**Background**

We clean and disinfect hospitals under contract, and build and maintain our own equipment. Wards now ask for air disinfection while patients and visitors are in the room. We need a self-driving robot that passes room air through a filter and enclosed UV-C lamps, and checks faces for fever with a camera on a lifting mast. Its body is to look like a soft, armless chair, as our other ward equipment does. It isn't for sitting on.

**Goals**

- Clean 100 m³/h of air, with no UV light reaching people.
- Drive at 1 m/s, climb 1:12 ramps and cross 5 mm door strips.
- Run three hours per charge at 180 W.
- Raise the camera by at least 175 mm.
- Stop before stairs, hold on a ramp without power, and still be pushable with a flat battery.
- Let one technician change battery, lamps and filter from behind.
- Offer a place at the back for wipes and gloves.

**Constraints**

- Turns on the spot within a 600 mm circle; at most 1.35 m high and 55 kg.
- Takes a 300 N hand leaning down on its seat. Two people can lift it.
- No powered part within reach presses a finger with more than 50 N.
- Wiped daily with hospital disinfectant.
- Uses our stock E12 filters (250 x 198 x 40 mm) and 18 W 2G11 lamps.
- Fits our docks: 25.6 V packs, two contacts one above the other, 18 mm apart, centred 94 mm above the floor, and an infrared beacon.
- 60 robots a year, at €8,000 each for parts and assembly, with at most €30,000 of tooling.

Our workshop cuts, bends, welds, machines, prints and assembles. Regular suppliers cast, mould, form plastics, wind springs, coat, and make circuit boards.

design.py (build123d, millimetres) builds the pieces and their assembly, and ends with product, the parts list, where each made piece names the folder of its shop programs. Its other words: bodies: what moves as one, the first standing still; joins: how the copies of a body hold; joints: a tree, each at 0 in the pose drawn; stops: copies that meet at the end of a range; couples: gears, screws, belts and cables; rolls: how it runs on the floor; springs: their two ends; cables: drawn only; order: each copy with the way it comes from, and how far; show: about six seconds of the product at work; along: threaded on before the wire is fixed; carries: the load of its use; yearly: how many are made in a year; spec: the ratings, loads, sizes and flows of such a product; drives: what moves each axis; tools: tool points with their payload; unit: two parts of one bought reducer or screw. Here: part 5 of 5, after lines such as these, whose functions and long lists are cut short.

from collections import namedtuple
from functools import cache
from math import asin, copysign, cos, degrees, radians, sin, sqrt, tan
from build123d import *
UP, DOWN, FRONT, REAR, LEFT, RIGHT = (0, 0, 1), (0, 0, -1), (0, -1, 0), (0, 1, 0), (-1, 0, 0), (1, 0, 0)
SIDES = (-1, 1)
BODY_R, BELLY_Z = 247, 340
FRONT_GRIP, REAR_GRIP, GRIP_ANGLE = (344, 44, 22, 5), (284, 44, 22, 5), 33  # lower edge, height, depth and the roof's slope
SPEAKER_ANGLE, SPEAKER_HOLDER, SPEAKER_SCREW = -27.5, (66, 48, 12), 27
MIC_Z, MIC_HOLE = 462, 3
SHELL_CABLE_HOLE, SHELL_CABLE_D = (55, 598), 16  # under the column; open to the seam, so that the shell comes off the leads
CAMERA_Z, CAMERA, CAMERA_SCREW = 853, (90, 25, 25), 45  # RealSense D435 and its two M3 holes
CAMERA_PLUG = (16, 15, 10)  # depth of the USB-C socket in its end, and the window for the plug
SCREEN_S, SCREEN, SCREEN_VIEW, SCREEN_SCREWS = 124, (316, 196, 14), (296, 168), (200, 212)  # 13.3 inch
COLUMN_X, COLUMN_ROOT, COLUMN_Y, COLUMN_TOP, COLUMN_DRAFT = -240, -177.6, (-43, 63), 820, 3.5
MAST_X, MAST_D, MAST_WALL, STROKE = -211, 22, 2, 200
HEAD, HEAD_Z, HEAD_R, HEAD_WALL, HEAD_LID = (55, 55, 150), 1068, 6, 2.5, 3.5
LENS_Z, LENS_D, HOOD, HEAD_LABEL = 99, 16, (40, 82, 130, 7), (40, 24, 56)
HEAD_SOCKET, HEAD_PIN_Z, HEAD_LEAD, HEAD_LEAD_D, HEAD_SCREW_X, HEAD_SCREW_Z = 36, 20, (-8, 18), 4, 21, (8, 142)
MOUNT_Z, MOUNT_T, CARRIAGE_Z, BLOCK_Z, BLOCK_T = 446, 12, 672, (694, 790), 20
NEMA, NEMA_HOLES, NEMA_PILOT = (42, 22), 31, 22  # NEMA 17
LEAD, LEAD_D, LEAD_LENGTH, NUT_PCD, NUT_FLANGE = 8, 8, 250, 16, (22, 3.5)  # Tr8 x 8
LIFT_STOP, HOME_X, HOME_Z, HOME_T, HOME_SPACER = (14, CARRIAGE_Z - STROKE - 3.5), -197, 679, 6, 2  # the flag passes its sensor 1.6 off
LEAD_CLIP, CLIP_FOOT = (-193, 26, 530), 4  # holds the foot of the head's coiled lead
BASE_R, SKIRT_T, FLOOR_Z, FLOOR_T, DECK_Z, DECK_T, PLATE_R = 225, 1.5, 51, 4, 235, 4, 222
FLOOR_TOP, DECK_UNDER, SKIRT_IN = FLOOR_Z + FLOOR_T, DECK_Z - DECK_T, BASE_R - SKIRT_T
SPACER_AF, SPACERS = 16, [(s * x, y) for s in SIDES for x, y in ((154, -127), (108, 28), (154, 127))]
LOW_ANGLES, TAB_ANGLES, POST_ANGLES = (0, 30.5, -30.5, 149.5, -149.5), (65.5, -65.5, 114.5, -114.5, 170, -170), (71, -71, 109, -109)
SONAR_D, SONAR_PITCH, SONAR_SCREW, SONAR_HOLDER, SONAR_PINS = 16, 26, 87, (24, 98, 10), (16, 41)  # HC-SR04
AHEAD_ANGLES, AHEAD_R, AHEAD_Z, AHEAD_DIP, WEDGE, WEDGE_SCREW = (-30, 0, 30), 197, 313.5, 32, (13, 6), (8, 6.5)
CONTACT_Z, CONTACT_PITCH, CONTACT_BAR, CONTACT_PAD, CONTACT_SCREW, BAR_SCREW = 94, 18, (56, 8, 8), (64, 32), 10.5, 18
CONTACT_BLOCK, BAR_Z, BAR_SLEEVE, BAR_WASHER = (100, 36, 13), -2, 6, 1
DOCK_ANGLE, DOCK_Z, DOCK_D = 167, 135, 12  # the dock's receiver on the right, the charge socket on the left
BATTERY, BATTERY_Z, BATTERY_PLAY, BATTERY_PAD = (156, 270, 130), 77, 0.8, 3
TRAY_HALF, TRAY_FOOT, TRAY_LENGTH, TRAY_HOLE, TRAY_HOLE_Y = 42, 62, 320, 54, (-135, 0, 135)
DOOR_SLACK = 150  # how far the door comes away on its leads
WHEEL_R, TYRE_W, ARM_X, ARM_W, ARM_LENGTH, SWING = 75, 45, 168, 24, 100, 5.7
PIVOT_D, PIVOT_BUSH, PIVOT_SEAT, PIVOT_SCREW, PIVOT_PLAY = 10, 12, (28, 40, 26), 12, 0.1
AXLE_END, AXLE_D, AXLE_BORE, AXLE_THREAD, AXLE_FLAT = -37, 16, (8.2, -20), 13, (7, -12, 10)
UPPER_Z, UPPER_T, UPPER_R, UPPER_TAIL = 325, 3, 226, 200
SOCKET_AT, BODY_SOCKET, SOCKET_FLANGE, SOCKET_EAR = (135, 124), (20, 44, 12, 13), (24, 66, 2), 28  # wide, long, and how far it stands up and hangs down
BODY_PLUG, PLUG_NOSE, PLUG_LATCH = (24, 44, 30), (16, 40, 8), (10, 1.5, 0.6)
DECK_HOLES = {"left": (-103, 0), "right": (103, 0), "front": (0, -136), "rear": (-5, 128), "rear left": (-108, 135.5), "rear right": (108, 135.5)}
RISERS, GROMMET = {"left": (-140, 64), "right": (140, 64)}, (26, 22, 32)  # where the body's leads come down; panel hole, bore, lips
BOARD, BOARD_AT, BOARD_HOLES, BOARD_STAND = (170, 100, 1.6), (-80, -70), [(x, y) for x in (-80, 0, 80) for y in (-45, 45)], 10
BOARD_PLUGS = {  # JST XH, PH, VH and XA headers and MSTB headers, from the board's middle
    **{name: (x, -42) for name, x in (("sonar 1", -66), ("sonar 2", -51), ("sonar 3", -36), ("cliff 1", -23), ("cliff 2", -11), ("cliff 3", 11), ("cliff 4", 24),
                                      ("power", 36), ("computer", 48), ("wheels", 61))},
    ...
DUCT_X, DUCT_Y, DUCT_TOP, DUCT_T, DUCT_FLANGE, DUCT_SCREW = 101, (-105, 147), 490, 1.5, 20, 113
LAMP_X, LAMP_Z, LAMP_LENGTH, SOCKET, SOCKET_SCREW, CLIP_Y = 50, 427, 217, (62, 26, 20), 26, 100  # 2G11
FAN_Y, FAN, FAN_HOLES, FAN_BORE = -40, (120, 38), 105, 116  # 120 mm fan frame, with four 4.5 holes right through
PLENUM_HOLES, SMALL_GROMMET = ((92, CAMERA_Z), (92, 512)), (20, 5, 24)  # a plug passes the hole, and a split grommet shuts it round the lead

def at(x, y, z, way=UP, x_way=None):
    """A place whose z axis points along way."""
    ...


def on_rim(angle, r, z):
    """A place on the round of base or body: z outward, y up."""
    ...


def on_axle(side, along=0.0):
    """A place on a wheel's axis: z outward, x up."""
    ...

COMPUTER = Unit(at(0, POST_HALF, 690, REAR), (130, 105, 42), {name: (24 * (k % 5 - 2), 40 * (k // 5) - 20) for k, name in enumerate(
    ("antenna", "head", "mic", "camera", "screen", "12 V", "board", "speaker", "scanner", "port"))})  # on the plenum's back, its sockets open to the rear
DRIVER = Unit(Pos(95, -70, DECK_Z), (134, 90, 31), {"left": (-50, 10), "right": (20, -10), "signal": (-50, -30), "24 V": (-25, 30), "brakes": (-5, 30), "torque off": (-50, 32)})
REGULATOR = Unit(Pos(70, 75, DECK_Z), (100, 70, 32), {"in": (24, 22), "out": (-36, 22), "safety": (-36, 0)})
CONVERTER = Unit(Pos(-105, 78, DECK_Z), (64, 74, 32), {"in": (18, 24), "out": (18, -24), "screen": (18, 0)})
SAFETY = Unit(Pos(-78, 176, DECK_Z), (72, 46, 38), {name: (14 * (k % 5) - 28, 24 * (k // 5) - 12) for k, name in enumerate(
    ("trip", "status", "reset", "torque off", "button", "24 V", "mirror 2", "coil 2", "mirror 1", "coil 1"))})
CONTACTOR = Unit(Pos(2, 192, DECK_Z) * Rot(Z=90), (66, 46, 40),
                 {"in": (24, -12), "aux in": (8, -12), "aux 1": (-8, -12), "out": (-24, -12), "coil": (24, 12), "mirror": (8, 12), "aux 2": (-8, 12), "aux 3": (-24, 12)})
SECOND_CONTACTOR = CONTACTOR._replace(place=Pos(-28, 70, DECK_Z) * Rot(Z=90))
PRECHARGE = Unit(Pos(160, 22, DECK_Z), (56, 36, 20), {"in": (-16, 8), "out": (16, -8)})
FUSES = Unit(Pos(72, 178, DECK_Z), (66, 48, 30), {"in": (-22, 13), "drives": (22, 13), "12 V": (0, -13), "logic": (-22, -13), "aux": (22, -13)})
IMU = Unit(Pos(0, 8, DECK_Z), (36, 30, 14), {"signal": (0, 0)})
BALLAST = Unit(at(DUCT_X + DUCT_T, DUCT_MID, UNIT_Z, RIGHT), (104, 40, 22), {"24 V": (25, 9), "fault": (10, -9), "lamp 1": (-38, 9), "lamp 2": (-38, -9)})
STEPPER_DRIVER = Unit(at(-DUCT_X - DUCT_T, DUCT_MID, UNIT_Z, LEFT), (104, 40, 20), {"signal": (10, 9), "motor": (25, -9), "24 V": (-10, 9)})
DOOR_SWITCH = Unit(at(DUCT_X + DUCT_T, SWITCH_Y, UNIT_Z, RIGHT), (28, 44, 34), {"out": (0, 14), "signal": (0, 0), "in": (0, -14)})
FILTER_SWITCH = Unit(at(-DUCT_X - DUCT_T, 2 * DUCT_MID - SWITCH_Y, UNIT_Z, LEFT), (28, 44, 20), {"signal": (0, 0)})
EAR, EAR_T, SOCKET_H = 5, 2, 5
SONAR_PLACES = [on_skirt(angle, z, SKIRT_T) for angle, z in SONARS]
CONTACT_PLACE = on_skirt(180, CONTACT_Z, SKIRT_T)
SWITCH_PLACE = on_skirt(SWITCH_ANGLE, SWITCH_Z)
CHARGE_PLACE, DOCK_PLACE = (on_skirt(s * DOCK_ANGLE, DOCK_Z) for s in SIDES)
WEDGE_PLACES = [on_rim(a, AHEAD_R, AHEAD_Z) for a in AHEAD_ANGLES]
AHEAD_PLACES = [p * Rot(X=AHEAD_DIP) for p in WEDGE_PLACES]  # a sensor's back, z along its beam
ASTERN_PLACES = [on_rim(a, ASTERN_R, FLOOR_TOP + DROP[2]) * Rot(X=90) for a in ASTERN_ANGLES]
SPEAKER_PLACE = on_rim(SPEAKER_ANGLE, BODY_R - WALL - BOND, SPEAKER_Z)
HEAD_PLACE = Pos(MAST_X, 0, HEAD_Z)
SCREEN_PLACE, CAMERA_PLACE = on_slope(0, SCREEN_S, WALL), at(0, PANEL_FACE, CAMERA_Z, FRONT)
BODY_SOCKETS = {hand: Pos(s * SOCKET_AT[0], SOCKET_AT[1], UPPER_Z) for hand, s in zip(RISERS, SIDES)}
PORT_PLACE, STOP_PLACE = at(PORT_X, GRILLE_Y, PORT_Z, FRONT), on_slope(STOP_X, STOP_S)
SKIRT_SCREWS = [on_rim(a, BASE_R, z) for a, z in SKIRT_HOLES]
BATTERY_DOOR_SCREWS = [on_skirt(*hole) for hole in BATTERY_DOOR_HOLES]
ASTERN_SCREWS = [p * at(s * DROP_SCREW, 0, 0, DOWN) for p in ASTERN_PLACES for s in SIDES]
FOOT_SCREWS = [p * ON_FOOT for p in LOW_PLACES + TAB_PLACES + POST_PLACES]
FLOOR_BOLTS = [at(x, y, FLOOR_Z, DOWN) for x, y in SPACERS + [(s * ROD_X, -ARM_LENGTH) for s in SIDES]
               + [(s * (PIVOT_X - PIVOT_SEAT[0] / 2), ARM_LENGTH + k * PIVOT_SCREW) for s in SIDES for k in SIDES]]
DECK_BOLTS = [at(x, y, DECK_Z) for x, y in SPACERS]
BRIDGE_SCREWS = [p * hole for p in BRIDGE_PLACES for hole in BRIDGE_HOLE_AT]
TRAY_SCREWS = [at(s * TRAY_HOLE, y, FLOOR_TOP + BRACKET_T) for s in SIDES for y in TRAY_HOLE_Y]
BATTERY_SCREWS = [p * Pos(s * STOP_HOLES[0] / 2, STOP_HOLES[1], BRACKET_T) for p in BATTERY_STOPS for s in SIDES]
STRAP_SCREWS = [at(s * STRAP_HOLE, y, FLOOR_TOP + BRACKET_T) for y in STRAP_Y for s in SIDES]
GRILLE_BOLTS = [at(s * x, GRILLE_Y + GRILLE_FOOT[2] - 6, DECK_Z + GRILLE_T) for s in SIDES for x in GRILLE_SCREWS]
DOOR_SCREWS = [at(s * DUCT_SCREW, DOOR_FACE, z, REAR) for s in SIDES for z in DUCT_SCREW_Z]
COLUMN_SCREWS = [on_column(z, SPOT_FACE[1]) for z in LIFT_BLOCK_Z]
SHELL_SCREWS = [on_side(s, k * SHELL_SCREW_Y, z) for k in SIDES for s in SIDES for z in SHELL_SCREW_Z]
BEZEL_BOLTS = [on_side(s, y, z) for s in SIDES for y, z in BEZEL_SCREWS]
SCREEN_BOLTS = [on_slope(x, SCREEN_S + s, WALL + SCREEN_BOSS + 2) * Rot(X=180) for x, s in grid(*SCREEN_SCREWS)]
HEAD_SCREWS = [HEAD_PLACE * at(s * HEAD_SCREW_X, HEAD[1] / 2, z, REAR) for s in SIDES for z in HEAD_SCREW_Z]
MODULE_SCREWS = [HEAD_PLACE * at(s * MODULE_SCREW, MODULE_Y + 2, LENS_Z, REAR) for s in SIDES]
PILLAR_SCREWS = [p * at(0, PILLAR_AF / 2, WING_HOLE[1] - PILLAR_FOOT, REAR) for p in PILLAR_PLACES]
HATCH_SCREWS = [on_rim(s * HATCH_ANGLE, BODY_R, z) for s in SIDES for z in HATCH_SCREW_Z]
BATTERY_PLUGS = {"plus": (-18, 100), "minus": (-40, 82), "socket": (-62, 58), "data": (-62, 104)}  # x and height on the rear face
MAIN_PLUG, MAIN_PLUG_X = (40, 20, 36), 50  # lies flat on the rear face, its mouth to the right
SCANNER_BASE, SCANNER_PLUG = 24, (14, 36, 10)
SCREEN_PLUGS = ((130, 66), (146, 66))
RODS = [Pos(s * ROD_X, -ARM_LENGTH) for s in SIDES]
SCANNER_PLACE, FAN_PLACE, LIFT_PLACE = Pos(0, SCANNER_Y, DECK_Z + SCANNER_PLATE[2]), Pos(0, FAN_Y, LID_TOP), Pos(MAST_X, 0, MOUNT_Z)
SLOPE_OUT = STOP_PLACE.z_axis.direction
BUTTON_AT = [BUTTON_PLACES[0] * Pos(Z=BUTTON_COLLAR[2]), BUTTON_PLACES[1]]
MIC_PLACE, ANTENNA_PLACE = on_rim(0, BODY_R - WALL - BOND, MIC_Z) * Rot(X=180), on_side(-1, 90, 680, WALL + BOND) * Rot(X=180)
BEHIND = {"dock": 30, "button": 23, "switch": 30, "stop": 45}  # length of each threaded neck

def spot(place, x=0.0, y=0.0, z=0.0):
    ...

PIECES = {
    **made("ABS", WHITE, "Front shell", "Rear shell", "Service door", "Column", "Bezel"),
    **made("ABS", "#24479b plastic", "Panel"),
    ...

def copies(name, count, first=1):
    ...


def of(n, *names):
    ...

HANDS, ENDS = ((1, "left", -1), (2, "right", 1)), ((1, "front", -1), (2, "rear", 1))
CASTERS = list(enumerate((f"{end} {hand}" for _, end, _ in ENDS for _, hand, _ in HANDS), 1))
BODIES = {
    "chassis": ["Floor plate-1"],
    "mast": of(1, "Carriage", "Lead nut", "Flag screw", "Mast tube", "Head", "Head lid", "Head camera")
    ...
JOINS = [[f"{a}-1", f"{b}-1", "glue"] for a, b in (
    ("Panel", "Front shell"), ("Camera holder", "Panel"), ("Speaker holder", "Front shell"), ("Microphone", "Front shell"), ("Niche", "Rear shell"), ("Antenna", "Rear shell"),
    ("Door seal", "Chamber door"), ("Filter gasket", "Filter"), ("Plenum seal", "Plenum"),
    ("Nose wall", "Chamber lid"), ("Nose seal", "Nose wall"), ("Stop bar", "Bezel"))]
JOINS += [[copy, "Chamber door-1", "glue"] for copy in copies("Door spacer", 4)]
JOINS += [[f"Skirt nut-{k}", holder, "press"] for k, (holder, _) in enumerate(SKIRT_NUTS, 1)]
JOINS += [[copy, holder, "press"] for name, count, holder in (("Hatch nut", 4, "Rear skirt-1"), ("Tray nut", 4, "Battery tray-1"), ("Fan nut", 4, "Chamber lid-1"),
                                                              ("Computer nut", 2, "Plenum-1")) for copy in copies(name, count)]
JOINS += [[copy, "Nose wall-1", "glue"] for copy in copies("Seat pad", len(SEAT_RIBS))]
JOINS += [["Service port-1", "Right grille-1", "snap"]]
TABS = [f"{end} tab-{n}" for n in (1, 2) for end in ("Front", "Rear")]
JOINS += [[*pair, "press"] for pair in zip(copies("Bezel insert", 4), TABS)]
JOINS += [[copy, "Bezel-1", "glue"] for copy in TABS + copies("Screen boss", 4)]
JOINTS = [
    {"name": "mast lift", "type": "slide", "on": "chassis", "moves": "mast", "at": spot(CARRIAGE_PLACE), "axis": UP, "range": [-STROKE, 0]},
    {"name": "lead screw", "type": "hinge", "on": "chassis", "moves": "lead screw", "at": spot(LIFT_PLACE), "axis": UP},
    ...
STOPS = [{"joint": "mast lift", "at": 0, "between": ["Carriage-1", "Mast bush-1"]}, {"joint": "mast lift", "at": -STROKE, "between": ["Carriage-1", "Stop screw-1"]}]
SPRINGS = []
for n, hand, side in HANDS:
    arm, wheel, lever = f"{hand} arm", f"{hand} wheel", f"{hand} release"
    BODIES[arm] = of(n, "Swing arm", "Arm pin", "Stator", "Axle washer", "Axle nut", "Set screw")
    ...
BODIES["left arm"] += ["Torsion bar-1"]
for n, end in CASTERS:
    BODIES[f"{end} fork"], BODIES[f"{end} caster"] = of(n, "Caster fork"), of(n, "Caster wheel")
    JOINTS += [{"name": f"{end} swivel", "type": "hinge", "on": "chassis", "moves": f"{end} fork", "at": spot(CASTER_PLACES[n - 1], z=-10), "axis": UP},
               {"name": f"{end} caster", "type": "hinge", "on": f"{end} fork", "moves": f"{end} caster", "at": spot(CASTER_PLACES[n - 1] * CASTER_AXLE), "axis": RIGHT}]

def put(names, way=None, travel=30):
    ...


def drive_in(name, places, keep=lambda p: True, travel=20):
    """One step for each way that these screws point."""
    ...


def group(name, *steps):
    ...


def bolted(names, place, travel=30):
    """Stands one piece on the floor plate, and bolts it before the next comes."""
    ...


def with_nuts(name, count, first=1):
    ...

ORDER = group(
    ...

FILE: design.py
    group("screen", put("Screen"), put(copies("Screen boss", 4), SLOPE_OUT), drive_in("Screen screw", SCREEN_BOLTS)),
    group("bezel", put("Bezel"), put([f"@{tab.lower()}" for tab in TABS] + ["Stop bar"], -SLOPE_OUT, 60),
          put("@screen", -SLOPE_OUT, 70), put("Stop button", SLOPE_OUT, 50), put("Switch nut-2", -SLOPE_OUT, 50)),
    group("head", put("Head"), put("Head camera", REAR, 60), drive_in("Module screw", MODULE_SCREWS, travel=45)),

    group("body", put("@upper"), put("@front shell", FRONT, 280), put("@rear shell", REAR, 280), drive_in("Shell screw", SHELL_SCREWS, travel=10),
          put("@bezel", UP, 120), drive_in("Bezel screw", BEZEL_BOLTS, travel=10), put("Column", LEFT, 80), drive_in("Column screw", COLUMN_SCREWS),
          put("@head", UP, 45), put("Tube screw-2", REAR), put("Head lid", REAR), drive_in("Head screw", HEAD_SCREWS)),

    put("Floor plate"), put(copies("Drop sensor", 3, 4), UP), drive_in("Rear sensor screw", ASTERN_SCREWS), put(copies("Droop pad", 2), UP),
    put("@axle", UP, 80), drive_in("Floor bolt", FLOOR_BOLTS, lambda p: abs(p.Y - ARM_LENGTH) < PIVOT_SEAT[1] / 2),
    *[bolted(f"Spring rod-{n}", RODS[n - 1], travel=60) for n, _, _ in HANDS],
    *[bolted(f"Deck spacer-{k}", Pos(*point)) for k, point in enumerate(SPACERS, 1)],
    put(copies("Spring", 2), UP, 100), put(copies("Spring cap", 2), UP, 80), put(copies("Preload nut", 2), UP),
    put(copies("Caster bridge", 4), UP), drive_in("Bridge screw", BRIDGE_SCREWS),
    *[[put(of(n, "Caster stem", "Caster fork", "Caster wheel"), DOWN, 50), put(f"Caster nut-{n}", UP)] for n, _ in CASTERS],
    put(with_nuts("Skirt bracket", len(LOW_ANGLES)) + with_nuts("Skirt tab", len(TAB_ANGLES)) + with_nuts("Arch post", len(POST_ANGLES)), UP), drive_in("Foot screw", FOOT_SCREWS),
    put("@tray", UP), drive_in("Tray screw", TRAY_SCREWS), put("@stop 1", UP), drive_in("Battery screw", BATTERY_SCREWS, lambda p: p.Y < 0),
    put(copies("Battery strap", 2), UP, 190), drive_in("Strap screw", STRAP_SCREWS),
    put("@deck", UP), drive_in("Deck bolt", DECK_BOLTS), put(["@left grille", "@right grille"], UP, 90), drive_in("Grille screw", GRILLE_BOLTS),
    put("@front skirt", FRONT, 200), put("@rear skirt", REAR, 200), drive_in("Skirt screw", SKIRT_SCREWS, travel=12),
    # every lead of the base is plugged while the deck lies open; the body then comes down on its pins, and its two plugs go in through the service door
    put("@body", UP, 180), drive_in("Pillar screw", PILLAR_SCREWS, travel=30), put(copies("Body plug", 2), DOWN, 10),
    # battery, lamps and filters go in through their doors, as they are changed later
    put("Battery", REAR, 400), put("@stop 2", REAR, 130), drive_in("Battery screw", BATTERY_SCREWS, lambda p: p.Y > 0, 12),
    put("@battery door", REAR, DOOR_SLACK), drive_in("Hatch screw", BATTERY_DOOR_SCREWS, travel=10),
    {"put": copies("UV lamp", 2), "path": [[0, 8, 0], [0, 0, 13], [0, 360, 0]]},
    put("@filters", REAR, 380), put("@door", REAR, 130), drive_in("Door screw", DOOR_SCREWS),
    put("Service door", REAR, 60), drive_in("Service screw", HATCH_SCREWS, travel=10),
)["steps"]

# ---------------------------------------------------------------- cables

CABLE_BEND, BORE_RING, PLUG_H, PLUG_ROOM = 3.4, 7.2, 6, 54  # bend radius over diameter; a moulded plug and the bend behind it
BAY_Z, UNDER_Z, OVER_Z, COMPUTER_Z = range(282, 320, 2), (211, 216, 221), range(350, 390, 4), 600  # lanes over and under the deck, above the upper deck and under the computer
SONAR_BACK = SONAR_HOLDER[2] + 1.6 + SOCKET_H
MOTOR_LEAD = 8  # three cores of 1.5 mm2, two for the brake, and the encoder's screened pairs
MAIN_LOOP = (108, 78, 83)  # how far out, forward and down the main lead's slack hangs
COIL_AT, COIL_R, COIL_Z, COIL_TURNS = (-220, 38), 12, (790, 504), 19  # the head's retractile lead, stretched; it closes to 86 as the mast comes down


def cable(d, *way, finish="black rubber"):
    """A cable along straight runs with rounded corners. A body's name takes the points that follow it."""
    body, points = "chassis", []
    for item in way:
        if isinstance(item, str):
            body = item
        else:
            points.append((body, Vector(*item)))
    runs = [(b - a).normalized() for (_, a), (_, b) in zip(points, points[1:])]
    stations = [(*points[0], runs[0])]
    for (body, p), a, b in zip(points[1:], runs, runs[1:]):
        back = CABLE_BEND * d * tan(radians(a.get_angle(b)) / 2)
        stations += [(body, p - a * back, a), (body, p + b * back, b)] if back > 0.5 else [(body, p, b)]
    stations.append((*points[-1], runs[-1]))
    return {"d": d, "finish": finish, "through": [[body, [round(v, 2) + 0.0 for v in p], [round(v, 4) + 0.0 for v in run]] for body, p, run in stations]}


def socket(unit, name, off=0.0):
    if unit is BOARD:
        return [BOARD_AT[0] + BOARD_PLUGS[name][0], BOARD_AT[1] + BOARD_PLUGS[name][1], DECK_Z + BOARD_STAND + BOARD[2] + PLUG_H]
    return spot(unit.place, *unit.sockets[name], unit.size[2] + SOCKET_H + off)


def level(p, z):
    return (p[0], p[1], z)


def in_bore(centre, k):
    """One of eight places round a grommet's bore."""
    return (centre[0] + BORE_RING * cos(radians(45 * k)), centre[1] + BORE_RING * sin(radians(45 * k)))


def down_to(p, lane, unit, name):
    """Rises at p to a lane of the bay, crosses it, and drops into a unit's socket or runs into one of the four columns of a body plug."""
    z = BAY_Z[lane]
    if unit in ("left", "right"):
        x, y, _ = spot(BODY_SOCKETS[unit], 6 * name - 9, -BODY_PLUG[1] / 2)
        return [level(p, z), (x, y - 18, z), (x, y, z)]
    end = socket(unit, name)
    return [level(p, z), level(end, z), end]


def link(d, lane, unit, name, *to, via=None):
    start = socket(unit, name)
    rise = [level(start, BAY_Z[lane])] if via else []
    return cable(d, start, *rise, *down_to(via or start, lane, *to))


def from_below(hole, k, under, lane, *to):
    p = in_bore(DECK_HOLES[hole], k)
    return [level(p, under), *down_to(p, lane, *to)]


def onto_socket(p, lane, hand, pin):
    """Comes down at p to a lane above the upper deck, and drops into one of the ten places on a body socket."""
    end = spot(BODY_SOCKETS[hand], 10 * (pin % 2) - 5, 8 * (pin // 2) - 16, BODY_SOCKET[2])
    return [level(p, OVER_Z[lane]), level(end, OVER_Z[lane]), end]


def from_above(hand, k, lane, pin):
    return onto_socket(in_bore(RISERS[hand], k), lane, hand, pin)


def behind(place, depth, run, x=0.0, y=0.0):
    """The first two points of a lead that leaves the back of a fitting."""
    return [spot(place, x, y, -depth), spot(place, x, y, -depth - run)]


def battery_plug(name, run):
    x, z = BATTERY_PLUGS[name]
    return [(x, BATTERY[1] / 2 + SOCKET_H + off, BATTERY_Z + z) for off in (run, 0)]


def main_lead():
    """From the main switch to the pack, in a loop beside it that lets the plug be drawn."""
    (x, _, z), (out, front, low) = SWITCH_IN[1], MAIN_LOOP
    return cable(9, *SWITCH_IN, (x, front, z), (x, front, low), (out, MAIN_Y, low), (out, MAIN_Y, z), (MAIN_PLUG_X, MAIN_Y, z), finish="red plastic")


def motor_lead(hand, side, lane):
    x, y = DECK_HOLES[hand]
    return cable(MOTOR_LEAD, f"{hand} arm", spot(on_axle(side, AXLE_BORE[1])), (x, 0, WHEEL_R), "chassis", (x, -62, 138), (x, y, 186), *down_to((x, y), lane, DRIVER, hand))


def skirt_lead(d, start, under, hole, slot, lane, *to):
    """From a fitting in the base up to a lane under the deck, and through a grommet."""
    return cable(d, *start, level(start[-1], UNDER_Z[under]), *from_below(hole, slot, UNDER_Z[under], lane, *to))


def sonar_lead(k, *way):
    return skirt_lead(3, behind(SONAR_PLACES[k - 1], SONAR_BACK, 13), *way, BOARD, f"sonar {k}")


def ahead_lead(k, run, hand, x):
    """Out of the wedge, and back close under the upper deck into a body socket's shroud."""
    rise = BAY_Z[-1] - AHEAD_Z
    end = spot(BODY_SOCKETS[hand], x, -BODY_SOCKET[1] / 2, BAY_Z[-1] - UPPER_Z)
    return cable(2.5, *behind(AHEAD_PLACES[k - 1], 0, rise / sin(radians(AHEAD_DIP))), spot(WEDGE_PLACES[k - 1], 0, rise, -run), (end[0], -100, end[2]), end)


def astern_lead(k, hole, slot, lane):
    """From a rear corner's drop sensor, under the brake's lever and round behind the deck's spacer."""
    start, z = spot(ASTERN_PLACES[k - 4]), UNDER_Z[2]
    rise = (copysign(146, start[0]), 152)
    return cable(2.5, start, level(start, 78), level(rise, 78), level(rise, z), *from_below(hole, slot, z, lane, BOARD, f"cliff {k}"))


def front_lead(d, place, depth, lane, *to):
    start = behind(place, depth, CABLE_BEND * d + 0.2)
    return cable(d, *start, *down_to(start[1], lane, *to))


def chamber_lead(d, unit, name, out, *to):
    """From a unit on the lamp chamber's side to a body socket."""
    turn = socket(unit, name, CABLE_BEND * d + 4 * out)
    return cable(d, socket(unit, name), turn, *onto_socket(turn, *to))


def lamp_lead(name, x):
    start, y = socket(BALLAST, name), DUCT_Y[0] - 30
    return cable(4, start, socket(BALLAST, name, 16), (start[0] + 16, y, start[2]), (x + 40, y, start[2]), (x, y, LAMP_Z), (x, DUCT_Y[0], LAMP_Z), finish="white plastic")


def to_computer(p, name, tier, z=None):
    """From p back to one of the tiers behind the computer, and forward into a socket."""
    turn, z = socket(COMPUTER, name, PLUG_ROOM + 5 * tier), z or COMPUTER_Z + 6 * tier
    return [level(p, z), (p[0], turn[1], z), turn, socket(COMPUTER, name)]


def computer_lead(d, name, tier, hand, k, lane, pin):
    """From a body socket up to the computer."""
    way = from_above(hand, k, lane, pin)[::-1]
    return cable(d, *way, *to_computer(way[-1], name, tier))


def head_lead():
    """Straight down from the head, then coiled inside the column, where its own pull keeps it taut."""
    (x, y), (top, foot), (clip_x, clip_y, clip_z) = COIL_AT, COIL_Z, LEAD_CLIP
    upper = cable(HEAD_LEAD_D, "mast", spot(HEAD_PLACE, -4, 0, LENS_Z - 13), spot(HEAD_PLACE, -4, 0, 74), spot(HEAD_PLACE, *HEAD_LEAD, 48), spot(HEAD_PLACE, *HEAD_LEAD, -25),
                  "chassis", (x, y - COIL_R, COLUMN_TOP + 25), (x, y - COIL_R, COLUMN_TOP - 5), finish="white plastic")
    coil = Helix((top - foot) / COIL_TURNS, top - foot, COIL_R, lefthand=True).moved(at(x, y, top, DOWN, FRONT))
    turns = [["chassis", [round(v, 2) for v in coil @ (k / (4 * COIL_TURNS))], [round(v, 4) for v in coil % (k / (4 * COIL_TURNS))]] for k in range(1, 4 * COIL_TURNS)]
    lower = cable(HEAD_LEAD_D, (x, y - COIL_R, foot), (clip_x, clip_y, foot), (clip_x, clip_y, HEAD_WAY[1]), (clip_x, *HEAD_WAY), (-155, *HEAD_WAY),
                  (-155, HEAD_WAY[0], 640), *to_computer((-155, HEAD_WAY[0]), "head", 1, 640)[1:])
    return {**upper, "through": upper["through"] + turns + lower["through"]}


HOLE_Y, HOLE_Z = SHELL_CABLE_HOLE
HEAD_WAY, MOTOR_WAY, HOME_WAY = (HOLE_Y, HOLE_Z + 3.5), (HOLE_Y - 2, HOLE_Z - 3.5), (HOLE_Y + 4, HOLE_Z - 2)  # side by side in the shell's hole
MAIN_Y, MOTOR_PLUG_Z, (CAMERA_HOLE, FAN_HOLE) = BATTERY[1] / 2 + MAIN_PLUG[1] / 2, MOUNT_Z + 8 - NEMA[1], PLENUM_HOLES
SWITCH_IN, SWITCH_OUT = (behind(SWITCH_PLACE, BEHIND["switch"], run, y=s * 5) for s, run in zip(SIDES, (56, 37)))
BAR_FACE, SCREEN_BACK = CONTACT_BLOCK[2] + BAR_WASHER + 3, SCREEN[2] + SOCKET_H
SCREEN_SIGNAL, SCREEN_SUPPLY = (behind(SCREEN_PLACE, SCREEN_BACK, 28, *plug) for plug in SCREEN_PLUGS)
CAMERA_LEAD = [spot(CAMERA_PLACE, x, 0, -CAMERA_PLUG[0]) for x in (CAMERA[0] / 2, CAMERA_HOLE[0])]
LAMP_FEED = [socket(DOOR_SWITCH, "out", off) for off in (0, 15)]
CABLES = [
    # battery, charging and main switch
    main_lead(),
    cable(9, *SWITCH_OUT, *down_to(SWITCH_OUT[1], 16, FUSES, "in"), finish="red plastic"),
    # the battery door's five leads lie in loops, so that it comes away far enough for a hand to reach their plugs
    cable(4, *behind(CONTACT_PLACE, BAR_FACE, 16, BAR_SCREW, CONTACT_PITCH / 2), (85, 206, 103), (85, 176, 103), (-18, 176, 103), *battery_plug("plus", 36), finish="red plastic"),
    cable(4, *behind(CONTACT_PLACE, BAR_FACE, 16, BAR_SCREW, -CONTACT_PITCH / 2), (85, 206, 88), (85, 176, 88), (-30, 176, 88), *battery_plug("minus", 34)),
    cable(7, *behind(CHARGE_PLACE, BEHIND["button"], 24), (-42, 190, 202), (-130, 176, 202), (-130, 166, DOCK_Z), *battery_plug("socket", 26)),
    skirt_lead(3, [*behind(DOCK_PLACE, BEHIND["dock"], 13), (82, 192, 135), (82, 192, 200), (30, 185, 200), (30, 185, 135), (5, 180, 135)], 2, "rear", 3, 10, BOARD, "dock"),
    skirt_lead(3, [*behind(SONAR_PLACES[4], SONAR_BACK, 13), (0, 212, 205), (-22, 210, 205), (-22, 208, 120), (-2, 198, 120)], 0, "rear", 1, 6, BOARD, "sonar 5"),
    skirt_lead(3, battery_plug("data", 12)[::-1], 2, "rear", 4, 2, BOARD, "battery"),
    # supplies
    link(7.5, 12, FUSES, "drives", CONTACTOR, "in"),
    link(7.5, 12, CONTACTOR, "out", SECOND_CONTACTOR, "in"),
    link(7.5, 12, SECOND_CONTACTOR, "out", PRECHARGE, "in"),
    link(7.5, 9, PRECHARGE, "out", DRIVER, "24 V"),
    link(6, 10, FUSES, "aux", REGULATOR, "in"),
    link(5, 8, REGULATOR, "out", CONTACTOR, "aux in"),
    link(5, 14, CONTACTOR, "aux 3", SECOND_CONTACTOR, "aux in"),
    link(4, 9, SECOND_CONTACTOR, "aux 3", BOARD, "24 V"),
    link(4, 18, SECOND_CONTACTOR, "aux 1", DRIVER, "brakes"),
    link(5, 18, FUSES, "12 V", CONVERTER, "in"),
    link(4, 9, FUSES, "logic", BOARD, "logic"),
    # the stop circuit
    link(3, 4, REGULATOR, "safety", SAFETY, "24 V"),
    link(3, 6, SAFETY, "coil 1", CONTACTOR, "coil"),
    link(3, 11, SAFETY, "coil 2", SECOND_CONTACTOR, "coil"),
    link(3, 14, SAFETY, "mirror 1", CONTACTOR, "mirror"),
    link(3, 10, SAFETY, "mirror 2", SECOND_CONTACTOR, "mirror"),
    link(3, 16, SAFETY, "torque off", DRIVER, "torque off"),
    link(3, 16, SAFETY, "trip", BOARD, "trip"),
    link(3, 4, SAFETY, "status", BOARD, "stop"),
    cable(4, *behind(STOP_PLACE, BEHIND["stop"], 30), (125, 100, 580), level(in_bore(RISERS["right"], 1), 480), *from_above("right", 1, 5, 1)),
    front_lead(3, BUTTON_AT[1], BEHIND["button"], 4, SAFETY, "reset"),
    front_lead(3, BUTTON_AT[0], BEHIND["button"], 4, BOARD, "power"),
    # from the base to the body's left plug
    link(5, 12, CONVERTER, "out", "left", 1),
    link(4, 10, SECOND_CONTACTOR, "aux 2", "left", 3),
    link(3, 8, BOARD, "lift", "left", 3),
    link(3, 2, BOARD, "home", "left", 3),
    link(3, 10, BOARD, "filter", "left", 0),
    link(3, 4, BOARD, "computer", "left", 3),
    link(2.5, 13, BOARD, "cliff 1", "left", 0),
    link(2.5, 10, BOARD, "cliff 2", "left", 1),
    # and to its right plug
    link(4, 5, SAFETY, "button", "right", 0, via=(90, 90)),
    link(4, 2, BOARD, "lamps", "right", 2),
    link(3, 6, BOARD, "door", "right", 2),
    link(3, 8, BOARD, "ballast", "right", 0),
    link(4, 2, BOARD, "fan", "right", 0),
    link(2.5, 2, BOARD, "cliff 3", "right", 3),
    link(3.5, 13, CONVERTER, "screen", "right", 1),
    front_lead(3.5, SCANNER_PLACE * at(*SCANNER_PLUG, FRONT), 0, 8, "right", 2),
    front_lead(3.5, PORT_PLACE, 20, 13, "right", 3),
    # drives
    motor_lead("left", -1, 13),
    motor_lead("right", 1, 16),
    link(3, 10, BOARD, "wheels", DRIVER, "signal"),
    chamber_lead(4, STEPPER_DRIVER, "24 V", 1, 1, "left", 0),
    chamber_lead(3, STEPPER_DRIVER, "signal", 1, 3, "left", 1),
    cable(4, socket(STEPPER_DRIVER, "motor"), (-159, *socket(STEPPER_DRIVER, "motor")[1:]), (-159, MOTOR_WAY[0], 460), (-159, *MOTOR_WAY), (-199, *MOTOR_WAY), (-199, MOTOR_WAY[0], 490),
          (MAST_X, 50, 470), (MAST_X, 50, MOTOR_PLUG_Z), (MAST_X, NEMA[0] / 2 + SOCKET_H, MOTOR_PLUG_Z)),
    cable(3, (HOME_X, 25, HOME_Z - 11), (HOME_X, 25, 650), (HOME_X, HOME_WAY[0], 622), (HOME_X, *HOME_WAY), (-164, *HOME_WAY), *onto_socket((-164, HOME_WAY[0]), 4, "left", 7)),
    # air unit
    chamber_lead(4, DOOR_SWITCH, "in", 1, 5, "right", 4),
    cable(4, *LAMP_FEED, (LAMP_FEED[1][0], *socket(BALLAST, "24 V")[1:]), socket(BALLAST, "24 V")),
    lamp_lead("lamp 1", LAMP_X),
    lamp_lead("lamp 2", -LAMP_X),
    chamber_lead(3, DOOR_SWITCH, "signal", 3, 3, "right", 7),
    chamber_lead(3, BALLAST, "fault", 0, 8, "right", 9),
    chamber_lead(3, FILTER_SWITCH, "signal", 1, 2, "left", 4),
    cable(4, (FAN[0] / 2, FAN_Y, FAN_HOLE[1]), (FAN_HOLE[0], FAN_Y, FAN_HOLE[1]), (FAN_HOLE[0], 59, FAN_HOLE[1]), level(in_bore(RISERS["right"], 5), FAN_HOLE[1]),
          *from_above("right", 5, 4, 2)),
    # sensors and computer
    sonar_lead(1, 2, "front", 5, 6),
    sonar_lead(2, 2, "front", 0, 6),
    sonar_lead(3, 1, "front", 4, 2),
    sonar_lead(4, 2, "rear left", 5, 8),
    sonar_lead(6, 0, "rear right", 3, 7),
    ahead_lead(1, 40, "left", -4),
    ahead_lead(2, 62, "left", 4),
    ahead_lead(3, 40, "right", 0),
    skirt_lead(2.5, [*behind(ASTERN_PLACES[0], 0, 11), (0, TRAY_LENGTH / 2, FLOOR_TOP + 3), (0, -TRAY_LENGTH / 2 - 15, FLOOR_TOP + 3)], 0, "front", 3, 14, BOARD, "cliff 4"),
    astern_lead(5, "rear left", 6, 14),
    astern_lead(6, "rear right", 7, 0),
    link(3, 2, BOARD, "imu", IMU, "signal"),
    computer_lead(5, "12 V", 0, "left", 2, 7, 3),
    computer_lead(3, "board", 3, "left", 4, 3, 6),
    computer_lead(3.5, "scanner", 5, "right", 4, 5, 8),
    computer_lead(3.5, "port", 3, "right", 3, 6, 3),
    cable(4.5, *CAMERA_LEAD, (CAMERA_HOLE[0], 60, CAMERA_Z), (CAMERA_HOLE[0], 75, 790), socket(COMPUTER, "camera", PLUG_ROOM), socket(COMPUTER, "camera")),
    head_lead(),
    cable(3, *behind(SPEAKER_PLACE, SPEAKER_HOLDER[2] + 14, 18), (-135, -150, 450), (-128, 80, 450), *to_computer((-128, 80), "speaker", 0)),
    cable(2.5, spot(MIC_PLACE, z=6), spot(MIC_PLACE, z=70), (-133, -150, MIC_Z), (-136, 80, MIC_Z), *to_computer((-136, 80), "mic", 5)),
    cable(2, spot(ANTENNA_PLACE, z=3), spot(ANTENNA_PLACE, z=25), socket(COMPUTER, "antenna", PLUG_ROOM), socket(COMPUTER, "antenna")),
    cable(4.5, *SCREEN_SIGNAL, (110, 140, 700), socket(COMPUTER, "screen", PLUG_ROOM + 4), socket(COMPUTER, "screen")),
    cable(3.5, *SCREEN_SUPPLY, level(SCREEN_SUPPLY[1], 580), level(in_bore(RISERS["right"], 0), 480), *from_above("right", 0, 2, 0)),
]

product = {
    "name": "Disinfection service robot",
    "yearly": 60,
    "pieces": PIECES,
    "bodies": BODIES,
    "joins": JOINS,
    "joints": JOINTS,
    "stops": STOPS,
    "springs": SPRINGS,
    "couples": [{"follows": "lead screw", "drive": "mast lift", "ratio": -360 / LEAD, "between": ["Lead screw-1", "Lead nut-1"], "unit": True}],
    "rolls": {"along": FRONT, "wheels": [[f"{hand} wheel", f"Tyre-{n}"] for n, hand, _ in HANDS] + [[f"{end} caster", f"Caster wheel-{n}"] for n, end in CASTERS]},
    "drives": [
        *[{"joint": f"{hand} wheel", "by": of(n, "Stator", "Hub"), "rated": 5, "peak": 12, "speed": 765, "brake": True} for n, hand, _ in HANDS],
        {"joint": "mast lift", "by": ["Lift motor-1", "Lead screw-1"], "rated": 25, "peak": 26, "speed": 20, "brake": False},
        {"joint": "scanner", "by": ["Scanner base-1", "Scanner head-1"], "rated": 0.01, "peak": 0.02, "speed": 3600, "brake": False},
        {"joint": "fan", "by": ["Fan frame-1", "Fan rotor-1"], "rated": 0.035, "peak": 0.05, "speed": 38400, "brake": False},
    ],
    "tools": [{"on": "Head-1", "at": spot(HEAD_PLACE, 0, -HEAD[1] / 2, LENS_Z), "payload_kg": 0.2}],  # room for a heavier sensor
    "carries": [{"on": ["Panel-1"], "newtons": 300}],  # a hand that leans on the seat
    # Air: grilles and the gap under the body's edge - electronics bay, which it cools - prefilter - filter - lamps - fan - plenum - the panel's slots, about 120 m3/h at 270 Pa.
    #   The filter's sensor reads 175 Pa when clean. The board warns at 250 Pa (84 m3/h), and puts the lamps out over 300 (54 m3/h) and under 100 (no filter, or no air);
    #   all three limits go with the square of the fan's speed, which its tacho gives.
    # Driving: 1 m/s ahead where nobody is near, and 0.2 near people, or 0.15 near them down a ramp, speeding up by 0.5 m/s2. It backs at 0.1 m/s, only onto the dock.
    #   A tyre carries 108 N and 0.68 of its braking force, so friction of 0.3 bears the brakes' 2 x 40 N: it stops in 290, and in 390 with 0.1 s of delay.
    #   The drop sensors look 470 ahead of the casters. On a ramp, which map and inertial unit both tell, it keeps to 0.6 m/s, and stops in 260 down 1:12, delay included.
    #   It keeps to 0.6 m/s near the stairs on its map, too.
    # Rails, each as a two-core cable with its return; only the wheel driver, the two converters and the board's logic input see the pack's 20 to 29.2 V:
    #   battery, 25.6 V, 30 A fuse in the pack, 4 mm2: main switch - fuse box; charging bars and charge socket, 1.5 mm2, go to its guarded charge ports, 10 A, and are dead off the charger
    #   wheels, 25.6 V, 15 A fuse, 1.5 mm2: both contactors' first poles in series - precharge unit (3 A at closing) - wheel driver (7 A at rated torque, 2 x 13 A peak in the windings)
    #   24 V, 6 A, behind a 7.5 A fuse, 0.75 mm2: regulator - both contactors' second poles - brakes (2 x 0.5 A), lift driver (0.4 A), control board's outputs (fan 1.5 A, ballast 1.6 A);
    #     ahead of the contactors, the regulator also feeds the safety relay with their coils (2 x 0.3 A)
    #   12 V, 6 A, behind a 5 A fuse: converter - computer and screen; USB 5 V from the computer feeds scanner, both cameras and the service port
    #   logic, 25.6 V, 2 A fuse: the control board's own 5 V, 1 A regulator - controller, sonars, drop sensors, dock receiver, home sensor, filter sensor and inertial unit
    # Loads, drivers and inputs:
    #   hub wheels with their encoders and brakes: wheel driver, one hybrid lead through each hollow axle; they slow into the pack
    #     the brakes' springs hold 2 x 3 N m whenever the power is off (a 1:12 ramp asks 2 x 1.4)
    #     to push the robot, with or without a battery, lift the two levers in the rear skirt; they latch, and the driver gives no torque while a lever's switch is open
    #   lift motor: lift driver, by the shell's slot into the column; the driver's current limit holds it to 0.055 N m, which pushes with 26 N, or 43 without friction, and a stall reverses it; home sensor: board input "home"
    #     unpowered, the motor's detent torque holds the mast's 3.5 N, and a finger can lift it
    #   fan: board plug "fan", with speed and tacho; filter sensor: analogue input "filter"; the ballast's fault contact: input "ballast"
    #   lamps: board output "lamps" - door switch, whose tongue breaks both cores as the door comes off - ballast; its third contact reports on input "door"
    #   stop button: both channels to the safety relay, in series with the contacts of the board's watchdog, plug "trip", which open at a drop or when the controller hangs
    #     the relay takes the wheel driver's torque off and drops both contactors, and so cuts wheels, lift, fan and lamps and lets the brakes fall; it reports on input "stop"
    #     it resets only if both contactors' mirror contacts have closed, so a welded one is found at the next stop
    #   right push button: the safety relay's reset; left push button: board input "power"
    #   six sonars, fired in turn, six drop sensors, dock receiver, inertial unit: the board's inputs of those names; wheel driver and computer: its two serial lines
    #   the pack's gauge gives charge and current, and so proves contact with the dock: board plug "battery"
    #   scanner, depth camera, head camera, screen, speaker, microphone and antenna: the computer's sockets of those names, plugged from the rear before that cover closes
    #   what lies in the body is reached through the two body plugs and their sockets
    # The other plugs on the leads, the lugs under the charging bars' washers and the ties that hold the leads aren't drawn
    "cables": CABLES,
    "order": ORDER,
    "show": [
        {"move": {"mast lift": -STROKE, "scanner": 720, "fan": 720}, "seconds": 1.5},
        {"move": {"roll": 450, "scanner": 1800, "fan": 2160}, "seconds": 2, "steady": True},
        {"move": {"mast lift": 0, "scanner": 2520, "fan": 3240}, "seconds": 1.5},
        {"move": {"roll": 0, "scanner": 3240, "fan": 4320}, "seconds": 1.5, "steady": True},
    ],
    "spec": {"size": [496, 534, 1218], "grams": 45500, "volts": 25.6, "watts": 180, "run_hours": 3,
             "loads": [{"on": "Service door-1", "newtons": 230, "way": UP, "at": spot(on_rim(180, BODY_R - REAR_GRIP[2] / 2, sum(REAR_GRIP[:2]) - 1))}]},  # half the weight on the rear grip
}
